From: engineering manager
Subject: kick-off, built-in electric double wall oven

Kitchen dealers want a double wall oven for homes that cook two things at once and have no room for a range. It slides into a closed tall cabinet and is bought with the kitchen, in the upper middle of the market. Cost counts, but so does finish. Plan for 20,000 a year.

**Fit**
- Cabinet cut-out: 724 wide, 1276 high, 597 deep. The supply conduit's fitting must fit inside it too.
- The front covers the cut-out's side and top edges by at least 10 mm. It may be 762 wide and 1310 high, measured from the cut-out's floor.
- Air can enter and leave only at the front.
- Supply: 120/240 V, 60 Hz, four wires in 1/2-inch conduit, on a 40 A circuit.
- Mass: 135 kg at most, for the installers' lift.

**Use**
- Each oven holds at least 120 L and has five or more rack heights. Both bake and broil; the upper one also has fan cooking.
- Three racks in all. Each draws out 230 mm without tipping and carries 100 N.
- Doors drop to horizontal and stay there. Opening takes no more than 50 N at the handle. An open door bears 220 N at its middle. The owner can take a door off without tools.
- Self-cleaning at 430 to 480 °C for up to four hours. The door then stays locked against a 100 N pull, even if the power fails.

**Safety**
- The cabinet's inner faces stay below 90 °C, self-cleaning included.
- If cooling fails, the heat goes off without help from the electronics.
- UL 858 applies.

We press, fold, weld, enamel and powder coat sheet metal, work wire and tube, and assemble. Regular suppliers cover castings, mouldings, machined parts, glass, electrics, seals, insulation and fasteners.

**Design reasoning**

**What the cabinet and the cook demand**

1. **Width is the scarce dimension.** The cut-out leaves 724 mm for cavity, insulation, cooling and screw heads. A 626 x 452 x 490 cavity gives 138 L. That leaves 49 mm a side: 1 of cavity wall, 24 of felt, 15 of moving air, then the housing side, trim, screw heads and 3.8 of clearance.

2. **The hard load cases** are four hours at 480 °C in a closed cabinet, and 220 N on an open door. The latter acts 268 mm from the pivot: 59 N·m, or 29.5 N·m a hinge.

**Getting the heat out through the front**

3. **Forced air, not thicker insulation.** Filling the whole 39 mm with felt still passes about 0.08 x (480 - 90) / 0.039 = 800 W/m². At 10 W/m²K that needs a surface 80 K above the air, so it misses 90 °C even in an open room. Two layers of 12 mm glass-fibre felt, good for 550 °C, with air outside them, are the better use of the space.

4. **In high, out low.** Room air enters through the doors, over them and under the control panel. What enters under the panel also passes the electronics and the housing sides, and all of it reaches the flat ducts above the cavities. A cross-flow blower on each duct drives it down the back, forward over the base and out of a bottom vent. An outlet at the top would sit beside the controls' own inlet. The vent's 24 slots of 50 x 11 give 12,600 mm². I estimate 45 l/s, or 3.6 m/s there, still to be measured.

5. **The stack** is 37 mm of exhaust space, two ovens at 577 pitch and a 54 mm control bay: 1245 in all.

6. **Two independent guards.** A cut-out whose stem touches each cavity's back opens at 530 °C if a relay welds. A manual-reset limiter in each duct opens at 105 °C if the air stops. Both are in series with that oven's elements, so neither needs the controller.

**A cavity that survives its own cleaning**

7. **Welded pressings, enamelled as one.** A one-piece draw loses because the rack ledges stop short of the mouth and would be undercut. Floor, roof, walls and back are 1 mm DC01, laser welded through 9 mm laps. All welding comes before enamelling, since it would burn the glass off.

8. **Ledges pressed from the middle outward.** Each wall has six ledges at 54 pitch and a top rib, 13 high. Four draws, starting with the middle ledge, let each new one pull metal from a free edge.

9. **Racks** are chrome-plated wire: a 6 mm frame and bar, with fifteen 3 mm wires. The raised back runs under the next ledge and stops tipping. A foot meets an 8 mm step after 261 mm of travel; lifting the front frees it. With 100 N spread evenly and half of it on the 610 mm bar, the stress is 50 x 610 / 8 / 21.2 = 180 MPa. Drawn out, the side wires govern: (12.5 x 272 + 25 x 87) / 21.2 = 263 MPa, against S355's 355.

**Doors that balance, seal and come off**

10. **Springs inside the doors.** Beside the cavity, a 22 mm spring would not enter the 15 mm air gap. In the door it lies in a folded channel. A link from the fixed hinge arm stretches it as the door opens.
   - Shut, each spring pulls 31 mm x 11.3 N/mm = 350 N. At the handle that is 2 x 350 x 14/119 x 143/518 = 23 N, before friction and any initial tension.
   - Open, the springs lift with 2 x 800 N x 21 mm = 34 N·m. The door, some 17 kg, outweighs that with 17 x 9.81 x 0.268 = 45 N·m and rests on its stop. Initial tension above 260 N a spring would lift it, and close winding can give that much, so the spring's drawing must cap it.
   - The 220 N load adds 29,500 / 20.7 = 1,430 N to each hinge's pair of S355 links. Over 27 mm² at their smaller eyes that is 52 MPa. The arm's 4 x 19 mm neck at the front frame governs: with the door's weight, 193 x 301 / 241 = 241 MPa. The notch's peak there is still to be worked out.

11. **Lift-off.** The arms hook into receivers behind the front frame. A small lock on each arm keeps it there, or, swung forward, holds the spring while the door is lifted away.

12. **Three panes.** The 3 mm inner pane lies on a glass-fibre seal under padded clips, because adhesive would burn. It squeezes the gasket from 11.5 to 8 mm, or 30%. The middle pane is pinched between felt frames in an enamelled pan. The 4 mm outer pane is clamped by the handle screws and bonded to a rail at its cool bottom edge.

**Locking a hot oven**

13. **A geared motor, not a solenoid.** A solenoid needs current for hours, and with a return spring it would let go in a power cut. Here half a turn of an eccentric moves the hook's tail 10 mm, 55 mm from its pivot. The hook ends more than 7 mm behind the liner's edge, and the gearing holds it. The pull goes mainly through the latch plate's feet into the duct floor, as the vent strip alone would bend.

**Power on one circuit**

14. Bake is 2200 W, broil 3000 W and the ring 1600 W. The broil relay is fed from the bake relay's rest contact, so one oven cannot run both. One oven then draws at most 4600 / 240 = 19 A, within its 25 A cut-out.

**Making it at 20,000 a year**

- Cavity panels, liner, baffle, tray: drawn, trimmed, pierced where needed, enamelled. They need sloped walls, generous radii and holes made last. Both cavity backs share draw tools.
- Housing: galvanised coil, 0.7 and 1 mm, blanked and folded. The side is alike front and rear, so one part fits left and right.
- Hinge arms and links, latch hooks: blanked and plated; the C45 arm is also hardened.
- Fascia, door trims: stainless 430, with no screws in view.
- Handle: stainless tube on sawn aluminium posts.
- Insulation: cut on steel-rule dies.
- Bought: glass, elements, motors, blowers, switches, sensors, lamps, gaskets, catalysts, fasteners.

**Order of assembly**

1. Weld each cavity with its frame and hinge receivers; enamel it.
2. Fit catalyst, sensor, broil element and lamp; in the upper oven, also the probe socket and ring element.
3. Wrap the felt; fit rear shield, cut-out and bake element, then the upper oven's fan and baffle.
4. Screw the sides to the base. Slide in shelf, oven, duct floor and latch, twice; then the control shelf.
5. Add trims, control panel, wiring, back and top.
6. Fit bottom vent and gaskets. Build each door on its liner: panes, hinges, then outer glass with handle. Hang the doors, set the locks upright.
7. Test earthing and heating; add racks and tray.

**Check against the brief**

- Cut-out: met. 716 wide over screw heads, 590 deep, 1273 high over the conduit elbow. That leaves 3 mm, so the elbow's clamp must not stand above it.
- Front: met. 756 x 1300, covering 16 mm a side and 24 at the top.
- Air at the front only: met.
- Supply: met. The heaters take 7600 / 240 = 31.7 A; motors, lamps and controls add up to 1.7 A on one leg, so 33 A.
- Mass: missed with the doors on. I estimate 143.5 kg, counting the felt on the heavy side; to be weighed. This stays open: 8.5 kg must come off, or you must agree to count the lift without doors, which I have yet to ask. The carton and the installation sheet would then have to tell the installers to take both doors off before they lift the oven in or out: the lift then carries 143.5 - 2 x 17 = 109.5 kg, within the 135 but also to be weighed.
- Volume, rack heights and cooking modes: met, 138 L and six; both ovens bake and broil, the upper has the fan.
- Rack travel: met, 261 mm. The 100 N load is to be tested. A much heavier dish on a small base would bend these thin wires.
- Door: horizontal, met only with the initial tension capped as in 10. Opening pull 23 N, or 40 N at that cap, against 50; friction comes on top, so confirm on a built door. 220 N to be tested.
- Door removal without tools: met in the layout; the locks' load is to be tested.
- Self-cleaning, and the lock under 100 N: to be tested.
- Cabinet below 90 °C: to be tested.
- Heat off when cooling fails: to be tested, with a blocked blower, to confirm the 105 °C trip point.
- UL 858: to be tested.
- Cost: not costed.

Trade-offs I accept: the blowers, fan motor, bake elements, cut-outs and limiters lie behind the back cover, so servicing them, or resetting a limiter, means drawing the oven out. The doors have no part-open stay. The open lower door's handle hangs 30 mm below the base, in the way of a drawer there. Not accepted but unsettled: the ledges' ends rise 13 mm in a 12 mm run and may tear. They need a die try-out before release, to show whether run and radii must grow. The model still has those ends as they stand before any try-out.

design.py (build123d, millimetres) builds the pieces and their assembly, and ends with product, the parts list, where each made piece names the folder of its shop programs. Its other words: bodies: what moves as one, the first standing still; joins: how the copies of a body hold; joints: a tree, each at 0 in the pose drawn; stops: copies that meet at the end of a range; loops: pins that close a linkage; followers: pushed along until they touch; springs: their two ends; cables: drawn only; order: each copy with the way it comes from, and how far; show: about six seconds of the product at work; stands: false if it is held, hung or bolted down; mounted: what a wall, door or bench holds; along: threaded on before the wire is fixed; carries: the load of its use; yearly: how many are made in a year; spec: the ratings, loads, sizes and flows of such a product. Part 1 of 3:

FILE: design.py
from math import atan2, cos, degrees, radians, sin, sqrt, tan

from build123d import *


# ---- Sheet metal and screws
T = 1  # all sheet, unless a piece has a gauge of its own
BRACKET_T, SKIN_T = 1.5, 0.7  # brackets; sides, top and back of the housing
BLEND = 2.5  # inside radius of pressed features
LARGE, MEDIUM, SMALL = 4.2, 3.5, 2.9  # tapping screws
PILOT = {LARGE: 3.2, MEDIUM: 2.7, SMALL: 2.2}
CLEAR = {LARGE: 4.8, MEDIUM: 4, SMALL: 3.2}
COLLAR_D, COLLAR_H, WASHER_T = 3.4, 0.9, 0.5  # drawn holes in the covers; toothed washers

# ---- Housing: z from its underside, y from the face of the front frames
SHELF_HEIGHT = 30.5  # the open lower door's handle hangs this far below the base
FRONT_W, FRONT_H = 756, 1300
INNER = 353  # half the width between the sides
OUTER = INNER + SKIN_T
DEPTH, HEIGHT = 590, 1245  # for a 724 x 1276 x 597 cut-out
OVEN_Z = (314, 891)  # middles of the lower and the upper cavity
SIDE_Y = 5  # front edge of the sides
SIDE_MID = (SIDE_Y + DEPTH - T) / 2
DECK_LIP, DECK_Y, DECK_SCREW_Y = 18.5, 34, (120, 474)
DECK_SCREW = 11  # from the deck's face
FRONT_SCREW_Y = 18
TRIM_H, TRIM_HOLE_X, TRIM_HOLE_Z = 1191, 368.5, (390.5, 946.5)
CONDUIT = (250, 500)

# ---- Cooling. The blowers draw room air through the doors, past the controls and up both sides into the ducts, where the flues join it,
# and drive it down behind the rear shields, forward over the base and out of the bottom vent
EXHAUST_H, VENT_SCREWS = 37, [(-335, 14), (335, 14)]
VENT_SLOT, VENT_SLOTS = (50, 11), [(54 * i - 297, z) for i in range(12) for z in (11, 25)]
SIDE_INLETS = [(70 * i, oven - 255) for oven in OVEN_Z for i in range(-2, 3)]
SIDE_OUTLETS = [(x, 90 + 90 * i) for x in (10 - INNER, INNER - 10) for i in range(5)]
BLOWER_MOUTH, GROMMET_D, GROMMETS = (240, 32), 32, [(-230, 560), (230, 560)]

# ---- Control panel
FASCIA_H, FASCIA_D, RECESS = 108, 55, 7.5
FASCIA_Z = FRONT_H - FASCIA_H
TOUCH_W, TOUCH_H, TOUCH_T, FILM_T = 546, 89.5, 4, 0.5
DISPLAY_W, DISPLAY_H, DISPLAY_T, DISPLAY_Z = 95, 40, 4, 1242.5
TOUCH_BOARD, TOUCH_Z = (370, 66), 1238
BOARD_WINDOW, TOUCH_PLUG, DISPLAY_PLUG = (DISPLAY_W + 2, DISPLAY_H + 2), (156, 0), (60, -26)
CARRIER_SCREW_Z = (1205, 1231)
BOARD_T = 1.6
RELAY_BOARD, RELAY_AT, POST_H = (380, 110), (0, 260), 8
RELAY_HOLES = [(x, y) for x in (-184, -66, 50, 184) for y in (-49, 49)]
TABS = ["N", "fan", "lamps", "blowers", "latch 1", "latch 2", "L1 1", "bake 1", "broil 1", "L1 2", "ring", "bake 2", "broil 2", "break 1", "L2 1", "L2 2", "break 2"]
TAB_AT = {name: (-133 + 18 * i, 36) for i, name in enumerate(TABS)}
SIGNALS = ["sensor 1", "sensor 2", "probe", "door 1", "door 2", "lock 1", "lock 2"]
SIGNAL_PLUG, PANEL_PLUG, PLUG_PITCH = (-110, -47), (60, -47), 2.5
BLOCK_AT, BLOCK_PITCH, BLOCK_EAR = (230, 420), 20, 38
LUG_T, EARTHS = 1.2, [(310, 420), (310, 360)]  # one stud for the supply's earth alone, one for the leads to the cavities

# ---- One oven: z from the middle of its cavity
CAV_W, CAV_H, CAV_D, CAV_R = 626, 452, 490, 28
RIM, LAP, SEAM, JOGGLE = 12, 9, 0.1, 4  # drawn rim of the cavity back; width and gap of the lap seams; run of the step that makes room for them
WALL_L = CAV_D - RIM + LAP - T
WALL_MID = T + WALL_L / 2
FRAME_LOW, FRAME_TOP, LINTEL = -276, 255, 211
FRAME_SCREW_Z, EAR_SCREW_Y = (-190, 20, 235), 88
STRIP_LOW, STRIP_TOP, DECK_Z = 252.5, 287, 300
STRIP_SLOTS, STRIP_SLOT_Z = [(84.5, 61), (169.5, 87), (262.5, 87)], 272.5  # middle, length
CORNER_X, CORNER_Z, BUMPER_Z = 339.5, 276, 239.5
CORNER_SCREWS, SINK_D, SINK_H = [(-CORNER_X, CORNER_Z), (CORNER_X, CORNER_Z)], 9, 1  # the strip's screws sit in dimples, which nest in the frame's
GASKET_W, GASKET_H = 13, 11.5
GASKET_CLIPS = [(i * x, j * z) for x, z in ((120, 233), (260, 233), (321, 130)) for i in (-1, 1) for j in (-1, 1)]
GASKET_SCREWS = [(-326, 6), (326, 6)]  # their heads pinch the upper gasket's edge
LEDGE_PITCH, LEDGE_H, LEDGE_L, LEDGE_STAGES = 54, 13, 436, 4
LEDGES, TOP_RIB = [-162 + LEDGE_PITCH * i for i in range(6)], 156  # the top rib only keeps the highest rack from tipping
STOP_H, STOP_AT = 8, 180  # each ledge is this much higher at its ends, from so far off its middle
SUMP, SUMP_H = (500, 376, 14), 3  # pressed outward in floor and roof
ROOF_Z, FLUE_D, FLUE_H, CATALYST_D = CAV_H / 2 + SUMP_H, 25, 28, 22
FAN_Z = -30
FIELD, LAND, WELL, BOWL, PAD = -4, -1.5, -12.5, -15, 2  # levels of the cavity back, toward the door
BAFFLE_SCREWS = [(x, z) for x in (-175, 175) for z in (-117, 117)]
SPARE_HOLES = [(x, FAN_Z + z) for x, z in BAFFLE_SCREWS[::2]], [(-147, 194), (-108, 194)]  # lower and upper back; rivets close them
MOTOR_SCREWS = [(45 * cos(radians(a)), 45 * sin(radians(a))) for a in (30, 150, 270)]
IMPELLER_Y, IMPELLER_R, BLADES, SHAFT_D, SHAFT_FLAT, MOTOR_L = 494, 74, 10, 6, 2, 51
PLATE_SCREWS, SENSOR_AT = [(-35.5, 194.5), (35.5, 194.5)], (-1, 193)
TUBE_D, TERMINAL_Y, TERMINAL_HOLE = 6.6, 545, 9  # heating elements; a push-on terminal passes the hole
BROIL_Z, BAKE_Z, RING_R, LEG_X, RING_LEG_X = 210, -241, 90, 25, 15
BROIL_LEGS, RING_LEGS = [(i * LEG_X, BROIL_Z) for i in (-1, 0, 1)], [(i * RING_LEG_X, FAN_Z - RING_R) for i in (-1, 0, 1)]  # the middle one is the earth
STRAP_SCREWS, RING_SCREWS, BAKE_SCREWS = [(-85, 156), (85, 156)], [(-28, -100), (28, -100)], [(-223, BAKE_Z), (223, BAKE_Z)]
LAMP_D, LAMP_AT, FLUE_AT, PROBE_AT = 48, (0, 250), (-200, 380), (46, 172)  # lamp and flue
COVER_X, COVER_ARM, PROBE_L, PROBE_LEAD_X = -307, 14, 31, -343
DUCT_Z, SHIELD_Y = 254, 530
MAT_T, MAT_W, TIE_D, TIE_Y = 12, CAV_W + 2 * T, 1, (190, 440)  # insulation, in two layers
HATCH, HATCH_T = (424, 2 * MAT_T), 8  # the bake element draws out through it
PAN_LOW = BAKE_Z - MAT_T
MAT_LOW = PAN_LOW - 2 * MAT_T
SHIELD_SCREW_Z, STAYS, STAY_W, STAY_H = (-238, 200), [(-270, -150), (270, -150)], 18, 32
BLOWER_Z, BLOWER_EAR, BUSHING_X = 276, 140, -250
CUTOUT_AT, CUTOUT_EAR, CUTOUT_HOLE = (150, 150), 15, 17
CUTOUT_SCREWS = [(CUTOUT_AT[0] + i * CUTOUT_EAR, CUTOUT_AT[1]) for i in (-1, 1)]
LIMITER_X = 190  # in the duct's rear wall, beside the blower
LIMITER_SCREWS = [(LIMITER_X + i * CUTOUT_EAR, BLOWER_Z) for i in (-1, 1)]

# ---- Racks and tray
RACK_X, RACK_D, RACK_RISE, RACK_Y, RACK_OUT = 308, 440, 28, 20, 261.5
ROD_D, WIRE_D, WIRES, WIRE_PITCH, BAR_Y, HUMP_Y = 6, 3, 15, 39, 185, 308
RACK_SEAT, RACK_LEAN = 4.75, 2  # middle of the frame wire above its ledge; the raised back leans in, to run clear under the next ledge
RACKS = [(0, 3, 27), (1, 2, 8), (1, 4, 15.5)]  # oven, ledge, room behind the rack
TRAY_W, TRAY_D, TRAY_H, TRAY_AT = 450, 310, 20, (19, 215)

# ---- Door, shut: y and z from its pivot
PIVOT_Y, PIVOT_Z = -33, -261
LINER_W, DOOR_LOW, DOOR_TOP, LINER_IN, LINER_OUT = 712, -12, 548, 24, -13
DOOR_H, DOOR_MID = DOOR_TOP - DOOR_LOW, (DOOR_TOP + DOOR_LOW) / 2
PANE_T, PANE_Z, INNER_PANE, WINDOW = 3, -PIVOT_Z, (652, 490), (540, 370)
SEAT_Y = LINER_IN - PANE_T - T  # what is screwed to the liner lies here
SEAL_T, CLIP_X, CLIP_W, CLIP_LAP, CLIP_FOOT = 1, 290, 50, 6, 14  # the inner pane lies on a seal under four clips
PANE_ROOM, SEAL_LIP = 4.5, 2  # from the inner pane to the rim of its recess, all round, so that the glass can grow; rise of the seal's sides
PANE_EDGE, PANE_Y = INNER_PANE[1] / 2, LINER_IN + SEAL_T
CLIP_SCREWS = [(i * CLIP_X, j * (PANE_EDGE + 8.5)) for j in (-1, 1) for i in (-1, 1)]  # about the pane's middle
MIDDLE_PANE, DOOR_MAT, DOOR_MAT_T, PANE_SPACER_T = (564, 394), (643, 448), 8, 2  # the middle pane is pinched between two frames of felt
PACK_Y = SEAT_Y - 2 * DOOR_MAT_T - PANE_SPACER_T
GLASS_T, GLASS_IN, DOOR_OUT, DOOR_TRIM_W = 4, -14, -22, 103
GLASS_OUT = GLASS_IN - GLASS_T
HANDLE_D, HANDLE_WALL, HANDLE_L, HANDLE_Y, HANDLE_Z = 30, 2, 616, -68.5, 518
POST_X, POST_W, POST_T, POST_SCREW = 230.5, 50, 16, 14
HANDLE_HOLE, POST_HOLE, RIVET_NUT_D, RIVET_NUT_L = 5.5, 8.5, 7, 8  # for M5
HANDLE_SCREWS = [(i * POST_X + j * POST_SCREW, HANDLE_Z) for i in (-1, 1) for j in (-1, 1)]
DIMPLE_X, DIMPLE_Z = 343, (130, 400, HANDLE_Z)
RAIL_SCREWS = [(-220, 0), (220, 0)]
DOOR_INLETS, DOOR_OUTLET_Z = [(80 * i - 200, 1) for i in range(6)], 535  # air rises behind the outer glass and is drawn off into the vent strip

# ---- Hinge: y and z from the pivot
HINGE_X, ARM_T, LINK_T, RECEIVER_T, PIN_D, SMALL_PIN_D, PLAY = 339.5, 4, 2, 2, 8, 6, 0.2
CRANK, LINK_L, CHANNEL_W, ANCHOR = (14, 24), 120, 26, 482
SLIDER_OPEN = sqrt(LINK_L**2 - CRANK[1] ** 2) - CRANK[0]
SLIDER_SHUT = sqrt(LINK_L**2 - CRANK[0] ** 2) + CRANK[1]
LINK_TILT = degrees(atan2(CRANK[1], CRANK[0] + SLIDER_OPEN))
LINK_GRIP = ARM_T + 2 * (2 * PLAY + LINK_T)
LOCK_AT, LOCK_SWING, LOCK_RIVET, LOCK_T, WAVE_GAP = (27.8, 23), 39, 3, 2, 0.6
LOCK_W = ARM_T + 2 * (WAVE_GAP + LOCK_T)
RECEIVER_Z, RECEIVER_L, RECEIVER_H, ARM_SLOT, LOCK_SLOT = -238, 80, 64, 5, 10.5
SPRING_D, SPRING_WIRE, SPRING_COILS, SPRING_FREE = 22, 4.4, 60, 320
SPRING_FROM, SPRING_TO = SLIDER_OPEN - (PIN_D + SPRING_WIRE) / 2, ANCHOR + (PIN_D + SPRING_WIRE) / 2

# ---- Latch
LATCH_Z, LATCH_SCREWS = 264, [(-41.5, 270.5), (41.5, 270.5)]
BRIDGE, BRIDGES = (20, 8, 2.4), [(-67, 119), (67, 119)]  # lanced from the duct floor; the latch plate's tongues slide under them
FOOT_SCREWS = [(x, 80) for x, _ in BRIDGES]  # they take a pull on the locked door from the plate's feet into the duct floor
HOOK_AT, HOOK_T, HOOK_TAIL, THROW, ECCENTRIC_D, ECCENTRIC_T = (10, 35), 3, 55, 5, 24, 3
LATCH_MOTOR_AT, MOTOR_EAR, MOTOR_POST = (HOOK_AT[0] + THROW, HOOK_AT[1] + HOOK_TAIL), 30, 12
HOOK_SLOT_X, HOOK_SLOT_Z, PLUNGER_X, CATCH, STRIKER_T = 8, 266.5, -27, (26, 8), 2
SWITCH_HOLES = [(-11.1, 13.15), (11.1, 2.85)]  # V3 microswitch, 22.2 x 10.3
SWITCHES = [Pos(PLUNGER_X, 10), Pos(24.5, 46) * Rot(0, 0, -90)]  # door switch, lock switch

UP, DOWN, FRONT, REAR, RIGHT, LEFT = (0, 0, 1), (0, 0, -1), (0, -1, 0), (0, 1, 0), (1, 0, 0), (-1, 0, 0)
XY, XZ, YZ, CUT = Plane.XY, Plane.XZ, Plane.YZ, Mode.SUBTRACT


# ======== Features

def outline(corners):
    """A face through corners (x, y) or (x, y, radius)."""
    points, starts, ends, arcs = [Vector(c[:2]) for c in corners], [], [], []
    for i, (corner, p) in enumerate(zip(corners, points)):
        a, b = ((points[j % len(points)] - p).normalized() for j in (i - 1, i + 1))
        r, half = sum(corner[2:]), radians(a.get_angle(b)) / 2
        ends.append(p + a * (r / tan(half)))
        starts.append(p + b * (r / tan(half)))
        arcs.append([Edge.make_three_point_arc(ends[-1], p + (a + b).normalized() * (r / sin(half) - r), starts[-1])] if r else [])
    face = Face(Wire([edge for arc, a, b in zip(arcs, starts, ends[1:] + ends[:1]) for edge in (*arc, Edge.make_line(a, b))]))
    return face if face.normal_at().Z > 0 else -face


def mirrored(half):
    return half + [(-x, *rest) for x, *rest in reversed(half)]


def oblong(w, h, r=0, at=(0, 0)):
    return outline([(at[0] + i * w / 2, at[1] + j * h / 2, r) for i, j in ((1, -1), (1, 1), (-1, 1), (-1, -1))])


def discs(d, *points):
    return [Pos(*p) * Face(Wire.make_circle(d / 2)) for p in points]


def slots(length, width, *points, angle=0):
    with BuildSketch() as shape:
        with Locations(*points):
            SlotOverall(length, width, rotation=angle)
    return list(shape.faces())


def prism(plane, faces, start, end, mode=Mode.ADD):
    """Extrudes faces on a principal plane from start to end along the third axis."""
    way = Vector(*map(abs, plane.z_dir))
    faces = faces if isinstance(faces, list) else [faces]
    add([Solid.extrude(Pos(way * start) * plane.location * f, way * (end - start)) for f in faces], mode=mode)


def block(x, y, z, mode=Mode.ADD):
    prism(XY, outline([(x[0], y[0]), (x[1], y[0]), (x[1], y[1]), (x[0], y[1])]), *z, mode)


def fold(plane, line, start, end, t=T, r=None):
    """Bent sheet of inside radius r. line is one of its faces, and the metal lies to the left of it."""
    points, r = [Vector(p) for p in line], r or t
    ways = [(b - a).normalized() for a, b in zip(points, points[1:])]
    near, far = [], []
    for p, a, b in zip(points, [ways[0], *ways], [*ways, ways[-1]]):
        q, turn = p + Vector(UP).cross(a + b) * (t / (1 + a.dot(b))), a.cross(b).Z
        near.append((p.X, p.Y, (r + t * (turn > 0)) * (abs(turn) > 0.01)))
        far.append((q.X, q.Y, (r + t * (turn < 0)) * (abs(turn) > 0.01)))
    prism(plane, outline(near + far[::-1]), start, end)


def wire(points, radius, d):
    """Round stock bent through points."""
    with BuildLine() as path:
        FilletPolyline(points, radius=radius)
    start = Plane(points[0], z_dir=Vector(points[1]) - Vector(points[0]))
    add(Solid.sweep(Face(Wire.make_circle(d / 2, start)), path.wire()))


def turned(*profile):
    """A body of revolution about z through points (radius, z)."""
    add(Solid.revolve(XZ.location * outline(profile), 360, Axis.Z))


def inset(face, by):
    return Face(face.outer_wire().offset_2d(-by)) if by else face


def emboss(foot, crest, level, to, skin, at=((0, 0),), blend=BLEND):
    """Raises or sinks a press tool from the outline foot to crest (an outline, or the run of the wall). skin: 0 under the sheet, T on it."""
    crest = crest if isinstance(crest, Face) else inset(foot, crest)
    run = (foot.bounding_box().size.Y - crest.bounding_box().size.Y) / 2
    grow = skin * tan(atan2(to - level, run) / 2)
    rims = [Pos(0, 0, z + skin) * inset(face, -grow).outer_wire() for face, z in ((foot, level), (crest, to))]
    with Locations(*at):
        add(Solid.make_loft(rims, ruled=True), mode=Mode.ADD if to > level else CUT)
    new = edges(Select.LAST)
    for z, convex in ((level, to < level), (to, to > level)):
        fillet(new.filter_by_position(Axis.Z, z + skin - 0.01, z + skin + 0.01), blend + (skin if convex else T - skin))


def pressing(tool, trim, holes=()):
    """The sheet between the two faces of a tool, trimmed and pierced along z."""
    under, over = tool(0), tool(T)
    with BuildPart() as piece:
        add(over)
        add(under, mode=CUT)
        prism(XY, trim, -100, 100, Mode.INTERSECT)
        if holes:
            prism(XY, holes, -100, 100, CUT)
    return piece.part


def plate(face, t, holes=()):
    with BuildPart() as piece:
        prism(XY, face, 0, t)
        if holes:
            prism(XY, holes, 0, t, CUT)
    return piece.part


def bead(top, h, at, t=T):
    """A stamped form with walls at 45 degrees, on a sheet that lies from z = 0 to t."""
    for z, mode in ((t, Mode.ADD), (0, CUT)):
        with Locations(*at):
            add(Solid.extrude_taper(Pos(0, 0, z) * inset(top, -h), (0, 0, h), 45), mode=mode)


# ======== Cavity: enamelled pressings, laser welded. Floor and roof lap outside the walls, the back's rim inside them all. Their z points into the cavity.

def wall_tool(skin, stage=LEDGE_STAGES):
    """The ribs are pressed in stages from the middle outward, a pair at a time, so that each draws its metal in from a free edge."""
    def ledge(end, low, top, stop, r):
        """Between its raised ends runs a hollow for the rack's foot; the steep step at the front is the stop."""
        return outline(mirrored([(end, low, r), (end, top, r), (stop, top, 3), (stop - 1, top - STOP_H, 3)]))

    def rib(end, low, top, r):
        return outline(mirrored([(end, low, r), (end, top, r)]))

    end, rise = LEDGE_L / 2, TOP_RIB - LEDGES[-1] - LEDGE_PITCH  # the underside of the top rib stands as far above its ledge as the others
    with BuildPart() as tool:
        block((-290, 290), (-240, 240), (-30, skin))
        emboss(ledge(end, -25, 2, STOP_AT - 2.5, 10), ledge(end - 12, -14, -1, STOP_AT, 4), 0, LEDGE_H, skin, [(0, z + 0.2 * skin) for z in LEDGES if abs(z) < stage * LEDGE_PITCH], 2)
        if stage == LEDGE_STAGES:
            emboss(rib(end, -25, rise + 2, 9), rib(end - 12, -14, rise - 1, 3), 0, LEDGE_H, skin, [(0, LEDGES[-1] + LEDGE_PITCH + 0.2 * skin)], 2)
    return tool.part


def wall_trim():
    return oblong(WALL_L, CAV_H - 2 * (CAV_R + JOGGLE))


def wall_holes(probe):
    return discs(10.5, (PROBE_AT[0] - WALL_MID, PROBE_AT[1])) * probe


def make_cavity_wall(probe=False):
    return pressing(wall_tool, wall_trim(), wall_holes(probe))


def floor_tool(skin, sunk=True):
    x, step = CAV_W / 2 + T - skin, CAV_R + T + 0.2 * skin
    half = [(x, skin, CAV_R + T - skin), (x, step + 0.6, 2), (x + T + SEAM, step + JOGGLE - 0.6, 2), (x + T + SEAM, 100)]
    with BuildPart() as tool:
        block((-360, 360), (-280, 280), (-30, CAV_R + 20))
        prism(XZ, outline(mirrored(half)), -280, 280, CUT)
        emboss(oblong(*SUMP), 4, 0, -SUMP_H, skin)
        if sunk:
            emboss(oblong(256, 166, 12), 4, -SUMP_H, -2 * SUMP_H, skin)
    return tool.part


def roof_tool(skin):
    return floor_tool(skin, sunk=False)


def floor_trim():
    return oblong(CAV_W + 10, WALL_L)


def roof_holes():
    on_roof = lambda x, y: (-x, y - WALL_MID)
    return discs(LAMP_D + 0.5, on_roof(*LAMP_AT)) + discs(CATALYST_D - 4, on_roof(*FLUE_AT)) + discs(PILOT[LARGE], *[on_roof(*p) for p in STRAP_SCREWS])


def make_cavity_floor():
    return split(pressing(floor_tool, floor_trim()), XY.offset(CAV_R + T + JOGGLE + LAP), Keep.BOTTOM)


def make_cavity_roof():
    return split(pressing(roof_tool, floor_trim(), roof_holes()), XY.offset(CAV_R + T + JOGGLE + LAP), Keep.BOTTOM)


def back_tool(skin):
    well = [(199, 110, 16), (156, 110, 14), (142, 118, 25)]
    with BuildPart() as tool:
        block((-360, 360), (-270, 270), (-50, 30 + skin))
        emboss(inset(oblong(CAV_W, CAV_H, CAV_R), SEAM), 0, 30, 0, skin)
        emboss(outline(mirrored([(225, -214, 26), (225, 206, 26), (91, 206, 18), (91, 156, 18)])), 4.5, 0, FIELD, skin)
        emboss(oblong(136, 46, 14, (0, 198)), 4, 0, PAD, skin)
        emboss(oblong(420, 254, 26, (0, FAN_Z)), 3, FIELD, LAND, skin)
        emboss(outline(mirrored([(x, FAN_Z - z, r) for x, z, r in well[::-1]] + [(x, FAN_Z + z, r) for x, z, r in well])), 11, LAND, WELL, skin)
        emboss(*discs(130, (0, FAN_Z)), 3, WELL, BOWL, skin)
    return tool.part


def back_trim():
    return oblong(CAV_W + 10, CAV_H + 10)


def back_holes(fan):
    holes = discs(3, *SPARE_HOLES[fan]) + discs(PILOT[SMALL], *PLATE_SCREWS) + discs(10, SENSOR_AT) + discs(TERMINAL_HOLE, *BROIL_LEGS)
    if fan:
        holes += discs(14, (0, FAN_Z)) + discs(TERMINAL_HOLE, *RING_LEGS) + discs(PILOT[MEDIUM], *[(x, FAN_Z + z) for x, z in RING_SCREWS + BAFFLE_SCREWS])
    return holes


def make_cavity_back(fan=False):
    return split(pressing(back_tool, back_trim(), back_holes(fan)), XY.offset(RIM + T), Keep.BOTTOM)

def baffle_tool(skin):
    def hood(side):
        quarter = [(side, 108 - (side - 164) * 0.38, 16), (164, 108, 36), (140, 142, 20), (80, 144, 11), (80, 108, 4), (70, 108, 4), (70, 145, 11), (5, 147, 11), (5, 128, 4)]
        return outline(mirrored([(x, -z, r) for x, z, r in quarter[::-1]] + quarter))

    with BuildPart() as tool:
        block((-250, 250), (-190, 190), (-30, skin))
        emboss(hood(206), inset(hood(186), 7), 0, 10, skin, blend=2)
        emboss(outline([(0, -130, 110), (168, -42, 52), (168, 42, 52), (0, 130, 110), (-168, 42, 52), (-168, -42, 52)]), 9, 10, 18, skin)
        emboss(*discs(160, (0, 0)), 4, 18, 19.5, skin)
    return tool.part


def baffle_trim():
    return outline([(0, -155, 900), (210, -134, 22), (210, 134, 22), (0, 155, 900), (-210, 134, 22), (-210, -134, 22)])


def baffle_holes():
    with BuildSketch() as grille:
        for r in range(14, 69, 9):
            spoke = degrees(4.5 / r)
            with PolarLocations(0, 6, 30):
                SlotArc(Edge.make_circle(r, start_angle=spoke, end_angle=60 - spoke), 5)
    outlets = slots(62, 5, (-142, 91), (-132, 82), angle=45) + slots(62, 5, (-142, -97), (-132, -87), angle=-45)
    outlets += slots(33, 5, (-36.5, 127), (36.5, 127)) + slots(76, 8, (189, 36), angle=90) + slots(40, 8, (-189, -52), angle=90)
    return list(grille.faces()) + outlets + discs(CLEAR[MEDIUM], *BAFFLE_SCREWS) + discs(5, (-112, 104))


def make_fan_baffle():
    return pressing(baffle_tool, baffle_trim(), baffle_holes())


def tray_tool(skin):
    with BuildPart() as tool:
        block((-270, 270), (-200, 200), (-30, TRAY_H - 3 + skin))
        emboss(oblong(TRAY_W - 6, TRAY_D - 6, 37), 3, TRAY_H - 3, TRAY_H, skin, blend=2)
        emboss(oblong(382, 276, 30), 10, TRAY_H, 0, skin, blend=6)
    return tool.part


def tray_trim():
    return oblong(TRAY_W, TRAY_D, 40)


def make_tray():
    return pressing(tray_tool, tray_trim())


# ======== Sheet metal round the cavity, about the middle of its mouth

def sinks(front, points, hole):
    """Dimples for screw heads in an upright sheet."""
    bead(*discs(SINK_D, (0, 0)), SINK_H, [Plane((x, front, z), z_dir=REAR).location for x, z in points])
    prism(XZ, discs(hole, *points), front, front + SINK_H + T, CUT)


def make_front_frame():
    top, hinge = STRIP_TOP - 2, RECEIVER_Z
    with BuildPart() as frame:
        fold(XY, [(-INNER, 98), (-INNER, 0), (INNER, 0), (INNER, 98)], FRAME_LOW, top)
        prism(YZ, outline([(30, -205, 4), (110, -205), (110, 300), (30, 300)]), -INNER, INNER, CUT)
        mouth = outline(mirrored([(CAV_W / 2, -CAV_H / 2, CAV_R), (CAV_W / 2, LINTEL - 13, 4), (CAV_W / 2 - 5, LINTEL, 8)]))
        hinge_slot = outline(mirrored([(ARM_SLOT / 2, hinge - 12), (ARM_SLOT / 2, hinge + 2), (LOCK_SLOT / 2, hinge + 2), (LOCK_SLOT / 2, hinge + 12.7)]))
        holes = [mouth, oblong(644, 80, 4, (0, FRAME_TOP + 40))] + discs(3, *GASKET_CLIPS) + discs(PILOT[MEDIUM], *GASKET_SCREWS)
        for i in (-1, 1):
            holes += [Pos(i * HINGE_X, 0) * hinge_slot] + discs(4, (i * CORNER_X, BUMPER_Z))
        prism(XZ, holes, 0, T, CUT)
        sinks(0, CORNER_SCREWS, PILOT[LARGE])
        prism(YZ, discs(PILOT[LARGE], (EAR_SCREW_Y, hinge), *[(FRONT_SCREW_Y, z) for z in FRAME_SCREW_Z]), -INNER, INNER, CUT)
    return frame.part


def make_vent_strip():
    with BuildPart() as strip:
        fold(YZ, [(0, STRIP_LOW), (0, STRIP_TOP - T), (10, STRIP_TOP - T), (10, DECK_Z)], 1 - INNER, INNER - 1)
        block((-358, 358), (-T, 0), (STRIP_LOW, STRIP_TOP - 3))
        sinks(-T, CORNER_SCREWS + LATCH_SCREWS, CLEAR[LARGE])
        holes = slots(34, 6, (-19, 279), (19, 279))
        holes += [oblong(22, 6, 1, (HOOK_SLOT_X, HOOK_SLOT_Z)), oblong(6, 11, 1, (PLUNGER_X, HOOK_SLOT_Z))]
        for x, length in STRIP_SLOTS:
            holes += slots(length, 15, (-x, STRIP_SLOT_Z), (x, STRIP_SLOT_Z))
        prism(XZ, holes, -T, 0, CUT)
        prism(XZ, slots(28, 3, *[(x, 293) for x in (-51, -19, 19, 51)]) + slots(44, 3, (-234, 293)), 9, 10, CUT)
    return strip.part


def make_rear_plate():
    face = outline(mirrored([(45.5, 181), (50.5, 186), (50.5, 217, 1)]))
    holes = discs(CLEAR[SMALL], *PLATE_SCREWS) + discs(TUBE_D, *BROIL_LEGS)
    return plate(face, T, holes + slots(16, 7, SENSOR_AT, angle=90) + slots(15, 9, (14.5, 192.5), angle=90))


def make_element_pan():  # carries the bake element's feet under the floor
    top = -CAV_H / 2 - 2 * T
    with BuildPart() as pan:
        fold(XZ, mirrored([(278, top), (261, top), (261, PAN_LOW)])[::-1], 20, WALL_L)
    return pan.part


def make_cavity_stay():  # hangs the cavity's back on the rear shield by its upright web
    with BuildPart() as stay:
        fold(XY, [(STAY_W / 2, SHIELD_Y), (-STAY_W / 2, SHIELD_Y), (-STAY_W / 2, CAV_D + T), (STAY_W / 2, CAV_D + T)], -STAY_H / 2, STAY_H / 2, BRACKET_T)
        prism(XZ, discs(PILOT[LARGE], (0, 0)), SHIELD_Y - BRACKET_T, SHIELD_Y, CUT)
    return stay.part


def make_flue():  # vents the cavity into the cooling duct
    return plate(*discs(FLUE_D, (0, 0)), FLUE_H, discs(FLUE_D - 2 * T, (0, 0)))


def make_rear_shield():  # stands on the shelf below, and closes round each terminal
    motor = [(x, FAN_Z + z) for x, z in MOTOR_SCREWS]
    with BuildPart() as shield:
        fold(XY, [(INNER, SHIELD_Y - 35), (INNER, SHIELD_Y + T), (-INNER, SHIELD_Y + T), (-INNER, SHIELD_Y - 35)], MAT_LOW, DUCT_Z - 1)
        holes = [oblong(*HATCH, 0.5, (0, BAKE_Z))] + discs(TERMINAL_HOLE, *BROIL_LEGS, *RING_LEGS) + discs(11, SENSOR_AT, (0, FAN_Z)) + discs(8, (PROBE_LEAD_X, PROBE_AT[1]))
        holes += discs(CUTOUT_HOLE, CUTOUT_AT) + discs(PILOT[MEDIUM], *CUTOUT_SCREWS) + discs(PILOT[LARGE], *BAKE_SCREWS, *motor) + discs(CLEAR[LARGE], *STAYS)
        prism(XZ, holes, SHIELD_Y, SHIELD_Y + T, CUT)
        prism(YZ, discs(PILOT[LARGE], *[(2 * SIDE_MID - EAR_SCREW_Y, z) for z in SHIELD_SCREW_Z]), -INNER, INNER, CUT)
    return shield.part


def make_impeller():
    with BuildPart() as blade:
        fold(YZ, [(-5, 12), (-5, 0), (8, 0)], 40, IMPELLER_R)
        prism(XY, outline([(18, -2), (IMPELLER_R, -2), (IMPELLER_R, 17, 3), (40, 9), (18, 6)]), 0, T)
    with BuildPart() as impeller:
        prism(XY, discs(48, (0, 0)), 0, T)
        with PolarLocations(0, BLADES):
            add(blade.part)
        prism(XY, flatted(SHAFT_D + 0.1, SHAFT_FLAT + 0.05), 0, T, CUT)
    return impeller.part


def flatted(d, flat):
    """A round shaft's section with a flat."""
    with BuildSketch() as shape:
        Circle(d / 2)
        with Locations((flat + d / 2, 0)):
            Rectangle(d, d, mode=CUT)
    return shape.face()


# ======== Insulation: needled glass-fibre felt for 550 C

def make_floor_mat():
    return plate(oblong(MAT_W, SHIELD_Y - T, at=(0, (SHIELD_Y + T) / 2)), MAT_T)


def make_roof_mat():
    return plate(oblong(MAT_W, SHIELD_Y - T, at=(0, (SHIELD_Y + T) / 2)), MAT_T, discs(LAMP_D + 2, LAMP_AT) + discs(FLUE_D, FLUE_AT) + discs(MAT_T, *STRAP_SCREWS))


def make_inner_mat(probe=False):
    return plate(oblong(SHIELD_Y - T, DUCT_Z - MAT_LOW, at=((SHIELD_Y + T) / 2, (DUCT_Z + MAT_LOW) / 2)), MAT_T, discs(19, PROBE_AT) * probe)


def make_side_mat():  # the outer layer, notched for the hinge receiver
    y, z = RECEIVER_L + 5, RECEIVER_Z + RECEIVER_H / 2 + 1
    return plate(outline([(T, z), (y, z, 3), (y, MAT_LOW), (SHIELD_Y, MAT_LOW), (SHIELD_Y, DUCT_Z), (T, DUCT_Z)]), MAT_T, discs(MAT_T, PROBE_AT))


def make_rear_mat(fan=False):
    r, hatch = MAT_T / 2, HATCH[0] / 2
    face = outline(mirrored([(hatch, BAKE_Z + MAT_T), (hatch, PAN_LOW), (MAT_W / 2, PAN_LOW), (MAT_W / 2, DUCT_Z - 2 * MAT_T)]))
    broil = outline(mirrored([(r + 1, SENSOR_AT[1] - r, 5), (r + 1, BROIL_Z - r, 1), (LEG_X + r, BROIL_Z - r, 5), (LEG_X + r, BROIL_Z + r, 5)]))
    holes = [broil] + discs(MAT_T, CUTOUT_AT) + [oblong(STAY_W + 4, STAY_H + 4, 2, p) for p in STAYS]
    return plate(face, MAT_T, holes + (discs(MAT_T, (0, FAN_Z)) + slots(2 * RING_LEG_X + MAT_T, MAT_T, RING_LEGS[1])) * fan)


def make_hatch_mat():  # three are slipped over the bake element's legs, from below and above in turn
    (length, high), r = HATCH, HATCH_T / 2
    notch = [(LEG_X + r, high / 2), (LEG_X + r, -r, 3), (LEG_X - r, -r, 3), (LEG_X - r, high / 2)]
    return plate(outline(mirrored([(length / 2, -high / 2), (length / 2, high / 2), *notch])), HATCH_T)


def make_door_mat():
    return plate(oblong(*DOOR_MAT, 2), DOOR_MAT_T, [oblong(*WINDOW, 12)])


def make_pane_spacer():  # keeps the middle pane in its place
    return plate(oblong(*DOOR_MAT, 2), PANE_SPACER_T, [oblong(*MIDDLE_PANE, 5)])


def make_pane_seal():  # its sides lie up the recess's walls: they centre the pane and keep its edges off the enamel
    x = INNER_PANE[0] / 2 + PANE_ROOM - PANE_T - (T + SEAL_T) * tan(radians(45 / 2))
    with BuildPart() as seal:
        fold(XZ, mirrored([(x + SEAL_LIP, -SEAL_LIP), (x, 0)])[::-1], -PANE_EDGE, PANE_EDGE, SEAL_T)
        prism(XY, oblong(*WINDOW, 12), 0, SEAL_T, CUT)
    return seal.part


def make_tie_wire():  # pulled tight into the mats; its twisted ends are left out
    loop = (XZ.location * inset(oblong(MAT_W + 4 * MAT_T, DUCT_Z - MAT_LOW, 6, (0, (DUCT_Z + MAT_LOW) / 2)), TIE_D)).outer_wire()
    return Solid.sweep(Face(Wire.make_circle(TIE_D / 2, Plane(loop @ 0, z_dir=loop % 0))), loop)


# ======== Racks: chrome-plated wire, resistance welded; they come out for self-cleaning

def rack_frame_path():
    """Behind its hump each side dips to a foot, which slides in the ledge's hollow and butts against the step at its front."""
    side = [(0, 0), (HUMP_Y - 30, 0), (HUMP_Y, 16), (HUMP_Y + 2, -STOP_H - 3.2), (HUMP_Y + 35, 0), (RACK_D, 0)]
    return mirrored([(0.05, 0, 0)] + [(RACK_X, *p) for p in side] + [(RACK_X - RACK_LEAN, RACK_D, RACK_RISE)]), 9


def rack_wire_path():
    on = (ROD_D + WIRE_D) / 2
    return [(0, -3, on), (0, RACK_D - on, on), (0, RACK_D - on, RACK_RISE + 3)], 10


def make_rack_frame():
    with BuildPart() as frame:
        wire(*rack_frame_path(), ROD_D)
    return frame.part


def make_rack_wire():
    with BuildPart() as cross:
        wire(*rack_wire_path(), WIRE_D)
    return cross.part


def make_rack_bar():
    with BuildPart() as bar:
        prism(YZ, discs(ROD_D, (0, 0)), ROD_D / 2 - RACK_X, RACK_X - ROD_D / 2)
    return bar.part


# ======== Door

def liner_tool(skin):
    x, ear, edge, foot = INNER_PANE[0] / 2 + PANE_ROOM, CLIP_X - CLIP_W / 2 - 8, PANE_EDGE + PANE_ROOM, PANE_EDGE + CLIP_FOOT + 6
    quarter = [(x, foot, 9), (ear, foot, 7), (ear - 10, edge, 7)]  # the pane's recess has an ear for each clip
    with BuildPart() as tool:
        block((-410, 410), (DOOR_LOW - 60, DOOR_TOP + 60), (-80, skin - 60))
        emboss(oblong(LINER_W - 2 * T, DOOR_H - 2 * T, 7, (0, DOOR_MID)), 0, -60, 0, skin, blend=2)  # corner radius for the draw
        emboss(outline(mirrored([(x, -z, r) for x, z, r in quarter[::-1]] + quarter)), 3, 0, -PANE_T, skin, [(0, PANE_Z)], 2)
        emboss(*discs(15, (0, 0)), 3, 0, -PANE_T, skin, [(i * DIMPLE_X, z) for i in (-1, 1) for z in DIMPLE_Z], 2)
    return tool.part


def liner_trim():
    side, low, top = LINER_W / 2 + 5, DOOR_LOW - 5, DOOR_TOP + 5
    return outline(mirrored([(HINGE_X - 7, low), (HINGE_X - 7, 58, 3), (HINGE_X + 7, 58, 3), (HINGE_X + 7, low), (side, low), (side, top)]))


def liner_holes():
    holes = [oblong(*WINDOW, 12, (0, PANE_Z)), oblong(*CATCH, 1, (-HOOK_SLOT_X, HOOK_SLOT_Z - PIVOT_Z))] + slots(70, 12, *DOOR_INLETS)
    for x, length in STRIP_SLOTS:
        holes += slots(length, 10, (-x, DOOR_OUTLET_Z), (x, DOOR_OUTLET_Z))
    return holes + discs(CLEAR[MEDIUM], *[(i * DIMPLE_X, z) for i in (-1, 1) for z in DIMPLE_Z], *[(x, PANE_Z + z) for x, z in CLIP_SCREWS])


def make_door_liner():
    pan = pressing(liner_tool, liner_trim(), liner_holes())
    with BuildPart() as liner:
        add(pan)
        split(bisect_by=XY.offset(LINER_OUT - LINER_IN + T))
        prism(XZ, discs(CLEAR[MEDIUM], *[(x, T - LINER_IN) for x, _ in RAIL_SCREWS]), DOOR_LOW, DOOR_LOW + T, CUT)
    return liner.part


def make_pane_retainer():  # shuts the felt and the middle pane in against the liner, and shields the outer glass
    x, z, foot = DOOR_MAT[0] / 2 + 0.5, DOOR_MAT[1] / 2 + 0.5, PANE_EDGE + CLIP_FOOT
    half = [(SEAT_Y, foot), (SEAT_Y, z), (PACK_Y, z)]
    with BuildPart() as retainer:
        fold(YZ, [(y, -h) for y, h in half] + half[::-1], 2 - x, x - 2)
        fold(XY, [(x, SEAT_Y - 2), (x, PACK_Y), (-x, PACK_Y), (-x, SEAT_Y - 2)], 4 - z, z - 4)
        prism(XZ, [oblong(*WINDOW, 12)] + [oblong(2 * CLIP_X - CLIP_W, 40, 4, (0, i * (z + 30))) for i in (-1, 1)], PACK_Y - T, SEAT_Y, CUT)
        prism(XZ, discs(PILOT[MEDIUM], *CLIP_SCREWS), SEAT_Y - T, SEAT_Y, CUT)
    return retainer.part


def make_pane_clip():  # its lip is drawn a fifth into the pad
    lip, web = PANE_Y + 0.8 * SEAL_T, PANE_EDGE + SEAL_T
    with BuildPart() as clip:
        fold(YZ, [(SEAT_Y + T, PANE_EDGE + CLIP_FOOT), (SEAT_Y + T, web), (lip, web), (lip, PANE_EDGE - CLIP_LAP)], -CLIP_W / 2, CLIP_W / 2)
        prism(XZ, discs(CLEAR[MEDIUM], (0, CLIP_SCREWS[-1][1])), SEAT_Y, LINER_IN, CUT)
    return clip.part


def make_striker():  # backs the liner where the hook bears
    return plate(oblong(60, 26, 3), STRIKER_T, [oblong(*CATCH, 1)])


def make_handle_rail():
    y, low, top = GLASS_IN + T, HANDLE_Z - 18, HANDLE_Z + 18
    half = [(DIMPLE_X + 8, SEAT_Y - BRACKET_T), (DIMPLE_X - 9, SEAT_Y - BRACKET_T), (DIMPLE_X - 9, y)]
    with BuildPart() as rail:
        fold(XY, mirrored(half)[::-1], low + 3, top - 3, BRACKET_T)
        fold(YZ, [(y + 14, top), (y, top), (y, low), (y + 14, low)], 15 - DIMPLE_X, DIMPLE_X - 15, BRACKET_T)
        prism(XZ, discs(HANDLE_HOLE, *HANDLE_SCREWS) + discs(PILOT[MEDIUM], (-DIMPLE_X, HANDLE_Z), (DIMPLE_X, HANDLE_Z)), GLASS_IN, SEAT_Y, CUT)
    return rail.part


def make_glass_rail():
    with BuildPart() as rail:
        fold(YZ, [(GLASS_IN, 18), (GLASS_IN, DOOR_LOW + T), (10, DOOR_LOW + T)], -300, 300, BRACKET_T)
        prism(XY, discs(PILOT[MEDIUM], *RAIL_SCREWS), DOOR_LOW, 0, CUT)
    return rail.part


def make_door_trim():
    edge, bevel = FRONT_W / 2, FRONT_W / 2 - DOOR_TRIM_W + 7.5
    with BuildPart() as trim:
        fold(XY, [(bevel - 7, DOOR_OUT + 3), (bevel, DOOR_OUT), (edge, DOOR_OUT), (edge, GLASS_IN)], 2.5 - DOOR_H / 2, DOOR_H / 2 - 2.5)
        fold(YZ, [(GLASS_IN, DOOR_H / 2), (DOOR_OUT, DOOR_H / 2), (DOOR_OUT, -DOOR_H / 2), (GLASS_IN, -DOOR_H / 2)], bevel + 1, edge - 2.5)
    return trim.part


def make_handle_tube():
    half = HANDLE_L / 2 - BRACKET_T
    with BuildPart() as tube:
        prism(YZ, discs(HANDLE_D, (0, 0)), -half, half)
        prism(YZ, discs(HANDLE_D - 2 * HANDLE_WALL, (0, 0)), -half, half, CUT)
        prism(XZ, discs(RIVET_NUT_D, *[(x, 0) for x, _ in HANDLE_SCREWS]), 0, HANDLE_D, CUT)
    return tube.part


def make_handle_cap():
    return plate(*discs(HANDLE_D, (0, 0)), BRACKET_T)


def post_section():
    with BuildSketch() as section:
        add(outline([(0, -POST_T / 2), (GLASS_OUT - T - HANDLE_Y, -POST_T / 2, 0.5), (GLASS_OUT - T - HANDLE_Y, POST_T / 2, 0.5), (0, POST_T / 2)]))
        Circle(HANDLE_D / 2, mode=CUT)
    return section.face()


def make_handle_post():
    with BuildPart() as post:
        prism(YZ, post_section(), -POST_W / 2, POST_W / 2)
        prism(XZ, discs(POST_HOLE, (-POST_SCREW, 0), (POST_SCREW, 0)), 0, -HANDLE_Y, CUT)
    return post.part


def make_post_pad():  # keeps post and rail off the glass
    return plate(oblong(POST_W, POST_T, 1), T, discs(HANDLE_HOLE, (-POST_SCREW, 0), (POST_SCREW, 0)))


# ======== Hinge

def make_hinge_arm():
    notch, low, top = -PIVOT_Y - 0.3, RECEIVER_Z - PIVOT_Z - 12, RECEIVER_Z - PIVOT_Z + 7
    face = outline([(-9.5, -9.5, 9), (6, -9.5, 9), (22, low - 4, 6), (notch, low - 4, 2), (notch, low), (notch + 4, low), (notch + 4, low - 4, 2), (46, low - 4, 20),
                    (104, top - 13, 20), (122, top - 13, 4), (122, top, 4), (24, top, 8), (20, top + 2, 8), (6, top + 2, 8), (6, 16, 4), (-9.5, 8, 9)])
    return plate(face, ARM_T, discs(PIN_D + PLAY, (0, 0)) + discs(SMALL_PIN_D + PLAY, CRANK) + discs(LOCK_RIVET, LOCK_AT))

def make_hinge_link():  # the tooth by its eye is for the lock
    face = outline([(-6.5, 6.5, 6), (-6.5, -6.5, 6), (4, -6.5), (4, -9.8, 0.5), (12, -9.8, 4), (20, -6.8, 4), (LINK_L + 8, -8, 7.5), (LINK_L + 8, 8, 7.5)])
    return plate(face, LINK_T, discs(SMALL_PIN_D + PLAY, (0, 0)) + discs(PIN_D + PLAY, (LINK_L, 0)))


def make_hinge_channel():
    half = CHANNEL_W / 2
    with BuildPart() as channel:
        fold(XY, [(half, LINER_OUT + 1), (half, SEAT_Y), (-half, SEAT_Y), (-half, LINER_OUT + 1)], -8, ANCHOR + 12, BRACKET_T)
        prism(YZ, outline([(12, -20), (30, -20), (30, 84), (12, 84, 3)]), -half, half, CUT)
        travel = SLIDER_SHUT + 4 - SLIDER_OPEN
        slot = slots(travel + PIN_D + PLAY, PIN_D + PLAY, (0, SLIDER_OPEN + travel / 2 + PLAY / 2), angle=90)
        prism(YZ, discs(PIN_D + PLAY / 2, (0, 0), (0, ANCHOR)) + slot, -half, half, CUT)
        prism(XZ, discs(PILOT[MEDIUM], *[(i * (DIMPLE_X - HINGE_X), z) for i in (-1, 1) for z in DIMPLE_Z[:2]]), 15, SEAT_Y, CUT)
    return channel.part


def make_hinge_lock():
    """Upright, its nose lies under the top of the frame's slot and keeps the arm in. Swung on to the links, its shoulders meet their teeth
    when the door is 30 degrees from shut: that holds the spring, and the door lifts off with its arms."""
    half = LOCK_W / 2
    cheek = [(-4.7, -4.7, 4.6), (4.7, -4.7, 4.6), (4.7, 2.7), (8, 6), (8, 10.5), (5, 12.4), (5, 18), (0.3, 18), (0.3, 13.5), (-3.5, 13.5), (-3.5, 4.5), (-4.7, 2)]
    with BuildPart() as lock:
        fold(XZ, [(half, -5), (half, 17.5), (-half, 17.5), (-half, -5)], -5, 8, LOCK_T, 1.6)
        prism(YZ, outline(cheek), -half, half, Mode.INTERSECT)
        prism(YZ, discs(LOCK_RIVET + 0.1, (0, 0)), -half, half, CUT)
    return lock.part


def make_hinge_receiver():
    wall, rear = INNER - T - HINGE_X, T + RECEIVER_L
    with BuildPart() as receiver:
        fold(XY, [(-12, T), (wall, T), (wall, rear), (-12, rear)], -RECEIVER_H / 2, RECEIVER_H / 2, RECEIVER_T, 1.6)
        prism(XZ, oblong(LOCK_SLOT, 24, 1), 0, 5, CUT)
        prism(XZ, oblong(ARM_SLOT, 14), rear - 4, rear, CUT)
    return receiver.part


def make_pin(d, grip, as_set, shoulder=0):
    """A flat-headed pin whose end is spun over; with a shoulder it is a pivot."""
    r, s = d / 2, d / 2 - bool(shoulder)
    head, tail, high = r + 2, s + 1.2, 1.2
    step = [(r, -shoulder), (s, -shoulder)] if shoulder else []
    end = [(s, -grip), (tail, -grip), (tail, -grip - high), (0, -grip - high)] if as_set else [(x, -grip - high * (tail / s) ** 2) for x in (s, 0)]
    with BuildPart() as pin:
        turned((0, high), (head, high, 0.4), (head, 0), (r, 0), *step, *end)
    return pin.part


def make_hinge_pin(as_set=True):
    return make_pin(PIN_D, CHANNEL_W + PLAY, as_set)


def make_crank_pin(as_set=True):
    return make_pin(SMALL_PIN_D, LINK_GRIP, as_set)


SPACER_D, SPACER_WALL, SPACER_L = 12, 1.9, CHANNEL_W / 2 - BRACKET_T - ARM_T / 2 - PLAY


def make_hinge_spacer():
    return plate(*discs(SPACER_D, (0, 0)), SPACER_L, discs(SPACER_D - 2 * SPACER_WALL, (0, 0)))


def make_hinge_spring():  # the coils as a tube and the hooks as rings
    length, r = SPRING_TO - SPRING_FROM, (SPRING_D - SPRING_WIRE) / 2
    with BuildPart() as spring:
        prism(XY, discs(SPRING_D, (0, 0)), 1.5 * r, length - 1.5 * r)
        prism(XY, discs(SPRING_D - 2 * SPRING_WIRE, (0, 0)), 0, length, CUT)
        eyes = [(0, r), (0, length - r)]
        prism(XZ, discs(2 * r, *eyes), -SPRING_WIRE / 2, SPRING_WIRE / 2)
        prism(XZ, discs(2 * r - SPRING_WIRE, *eyes), -SPRING_WIRE / 2, SPRING_WIRE / 2, CUT)
    return spring.part


# ======== Latch: half a turn swings the hook behind the striker and presses the lock switch; the controller times the half turn back

MOTOR_POSTS = [(LATCH_MOTOR_AT[0] + i * MOTOR_EAR, LATCH_MOTOR_AT[1]) for i in (-1, 1)]
SWITCH_SCREWS = [tuple((at * Pos(*p)).position)[:2] for at in SWITCHES for p in SWITCH_HOLES]


def make_latch_plate():
    with BuildPart() as base:
        prism(XY, outline(mirrored([(54, 10, 2), (54, 122, 6)])), LATCH_Z, LATCH_Z + T)
        for x, z in LATCH_SCREWS:
            fold(YZ, [(SINK_H, z + 5), (SINK_H, LATCH_Z), (12, LATCH_Z)], x - 7, x + 7)
        foot, y = BRIDGES[1]
        fold(XZ, mirrored([(foot + 7, DUCT_Z + T), (57, DUCT_Z + T), (57, LATCH_Z)])[::-1], y - 49, y - 9)
        prism(XY, [oblong(10, 24, 3, (x, y - 5)) for x, y in BRIDGES], DUCT_Z + T, DUCT_Z + 2 * T)
        prism(XZ, discs(PILOT[LARGE], *LATCH_SCREWS), SINK_H, SINK_H + T, CUT)
        prism(XY, discs(4.1, HOOK_AT) + discs(4.2, *MOTOR_POSTS) + discs(PILOT[SMALL], *SWITCH_SCREWS), LATCH_Z, LATCH_Z + T, CUT)
        prism(XY, discs(CLEAR[MEDIUM], *FOOT_SCREWS), DUCT_Z + T, DUCT_Z + 2 * T, CUT)
    return base.part


def make_latch_hook():
    tail = [(8, -7, 6), (8, 30, 4), (17, 34, 4), (17, 78, 6)]
    barb = [(-4, -14, 6), (-4, -48.6, 1), (-7, -49.2, 3), (-12.8, -54, 1), (-12.8, -58, 1), (-5, -62, 2), (4, -62, 3), (4, -14, 6)]  # its ramp draws the door in
    return plate(outline(mirrored(tail) + barb), HOOK_T, discs(SMALL_PIN_D + PLAY, (0, 0)) + slots(ECCENTRIC_D + 2 * THROW + 2, ECCENTRIC_D + PLAY, (0, HOOK_TAIL), angle=90))


def make_hook_pivot(as_set=True):
    return make_pin(SMALL_PIN_D, HOOK_T + PLAY + T, as_set, HOOK_T + PLAY)


def make_eccentric():
    return plate(*discs(ECCENTRIC_D, (-THROW, 0)), ECCENTRIC_T, [flatted(7.1, 2.55)])


# ======== Housing: galvanised sheet

DECKS = [(0, 1), (EXHAUST_H, -1)] + [(oven + z, way) for oven in OVEN_Z for z, way in ((DUCT_Z, 1), (DECK_Z, -1))] + [(HEIGHT, -1)]
DECK_SCREWS = [(y, z + way * DECK_SCREW) for z, way in DECKS for y in DECK_SCREW_Y]
FRAME_SCREWS = [(FRONT_SCREW_Y, oven + z) for oven in OVEN_Z for z in FRAME_SCREW_Z]
EAR_SCREWS = [(EAR_SCREW_Y, oven + RECEIVER_Z) for oven in OVEN_Z]
SHIELD_SCREWS = [(2 * SIDE_MID - EAR_SCREW_Y, oven + z) for oven in OVEN_Z for z in SHIELD_SCREW_Z]
CARRIER_SCREWS = [(FRONT_SCREW_Y, z) for z in CARRIER_SCREW_Z]
BACK_SCREWS = [(2 * SIDE_MID - y, z) for y, z in FRAME_SCREWS[::2] + CARRIER_SCREWS[:1]]
RELAY_POSTS = [(RELAY_AT[0] + x, RELAY_AT[1] + y) for x, y in RELAY_HOLES]
BLOCK_SCREWS = [(BLOCK_AT[0] + i * BLOCK_EAR, BLOCK_AT[1]) for i in (-1, 1)]
SIDE_PANELS, SIDE_PANEL, SIDE_BEAD = [(x, oven + z) for oven in OVEN_Z for x in (-95, 95) for z in (-110, 110)], (160, 190, 20), 2.5


def make_housing_side():  # alike at front and rear, so that it fits either side
    screws = {(i * (y - SIDE_MID), z) for y, z in DECK_SCREWS + FRAME_SCREWS + SHIELD_SCREWS + CARRIER_SCREWS for i in (-1, 1)}
    with BuildPart() as side:
        prism(XY, oblong(DEPTH - T - SIDE_Y, HEIGHT, 2, (0, HEIGHT / 2)), 0, SKIN_T)
        bead(oblong(*SIDE_PANEL), SIDE_BEAD, SIDE_PANELS, SKIN_T)
        prism(XY, discs(CLEAR[LARGE], *sorted(screws)) + slots(60, 12, *SIDE_INLETS), 0, T, CUT)
    return side.part


def deck(front, rear, way, t=T, lip=DECK_LIP):
    """A level sheet with its outer face at z = 0 and lips, up or down, that are screwed to the sides. A shelf's lips stand on those below."""
    lips = [(-INNER, lip * way), (-INNER, 0), (INNER, 0), (INNER, lip * way)]
    fold(XZ, lips[::way], DECK_Y, min(rear, DEPTH - 30) - 3, t)
    block((3 - INNER, INNER - 3), (front, rear), sorted((0, t * way)))
    prism(YZ, discs(PILOT[LARGE], *[(y, DECK_SCREW * way) for y in DECK_SCREW_Y]), -INNER, INNER, CUT)


def make_base():
    with BuildPart() as base:
        deck(2, DEPTH, 1)
        fold(YZ, [(14, EXHAUST_H - T), (0, EXHAUST_H - T), (0, 0), (10, 0)], 3 - INNER, INNER - 3)
        prism(XZ, slots(*VENT_SLOT, *VENT_SLOTS) + discs(PILOT[LARGE], *VENT_SCREWS), 0, T, CUT)
    return base.part


def make_duct_floor():
    length, width, high = BRIDGE
    arch = mirrored([(length / 2 - high, high), (length / 2, 0), (length / 2, T), (length / 2 - high, high + T)])
    with BuildPart() as duct:
        deck(2, SHIELD_Y - 1, 1, lip=DECK_Z - DUCT_Z - DECK_LIP)
        fold(YZ, [(SHIELD_Y - 10, 0), (SHIELD_Y + T, 0), (SHIELD_Y + T, DECK_Z - DUCT_Z - 1.5)], 3 - INNER, INNER - 3)
        prism(XY, discs(FLUE_D + 4, FLUE_AT) + discs(LAMP_D + 2, LAMP_AT) + slots(70, 8, *SIDE_OUTLETS, angle=90) + [oblong(length, width, at=p) for p in BRIDGES], 0, T, CUT)
        with Locations(*BRIDGES):
            prism(XZ, outline(arch), -width / 2, width / 2)
        prism(XY, discs(PILOT[MEDIUM], *FOOT_SCREWS), 0, T, CUT)
        z = BLOWER_Z - DUCT_Z
        prism(XZ, [oblong(*BLOWER_MOUTH, 3, (0, z))] + discs(16, (BUSHING_X, z)) + discs(PILOT[LARGE], (-BLOWER_EAR, z), (BLOWER_EAR, z)), SHIELD_Y, SHIELD_Y + T, CUT)
        prism(XZ, discs(CUTOUT_HOLE, (LIMITER_X, z)) + discs(PILOT[MEDIUM], *[(x, z) for x, _ in LIMITER_SCREWS]), SHIELD_Y, SHIELD_Y + T, CUT)
    return duct.part


def make_shelf():  # an oven stands on it
    with BuildPart() as shelf:
        deck(10, SHIELD_Y + T, -1)
    return shelf.part


def make_control_shelf():  # reaches to the back cover, to keep the exhaust from the controls
    with BuildPart() as shelf:
        deck(10, DEPTH - T, -1)
        holes = discs(4.2, *RELAY_POSTS) + discs(4, *EARTHS) + discs(PILOT[LARGE], *BLOCK_SCREWS) + discs(GROMMET_D, *GROMMETS)
        prism(XY, holes + slots(60, 10, *[(70 * i, 335) for i in range(-1, 3)]), -T, 0, CUT)
    return shelf.part


def collars(points):
    """Drawn holes in both lips of a cover, which give the screws a whole turn of thread."""
    for i in (-1, 1):
        prism(YZ, discs(COLLAR_D + SKIN_T, *points), i * INNER, i * (INNER - SKIN_T - COLLAR_H))
    prism(YZ, discs(COLLAR_D, *points), -INNER, INNER, CUT)
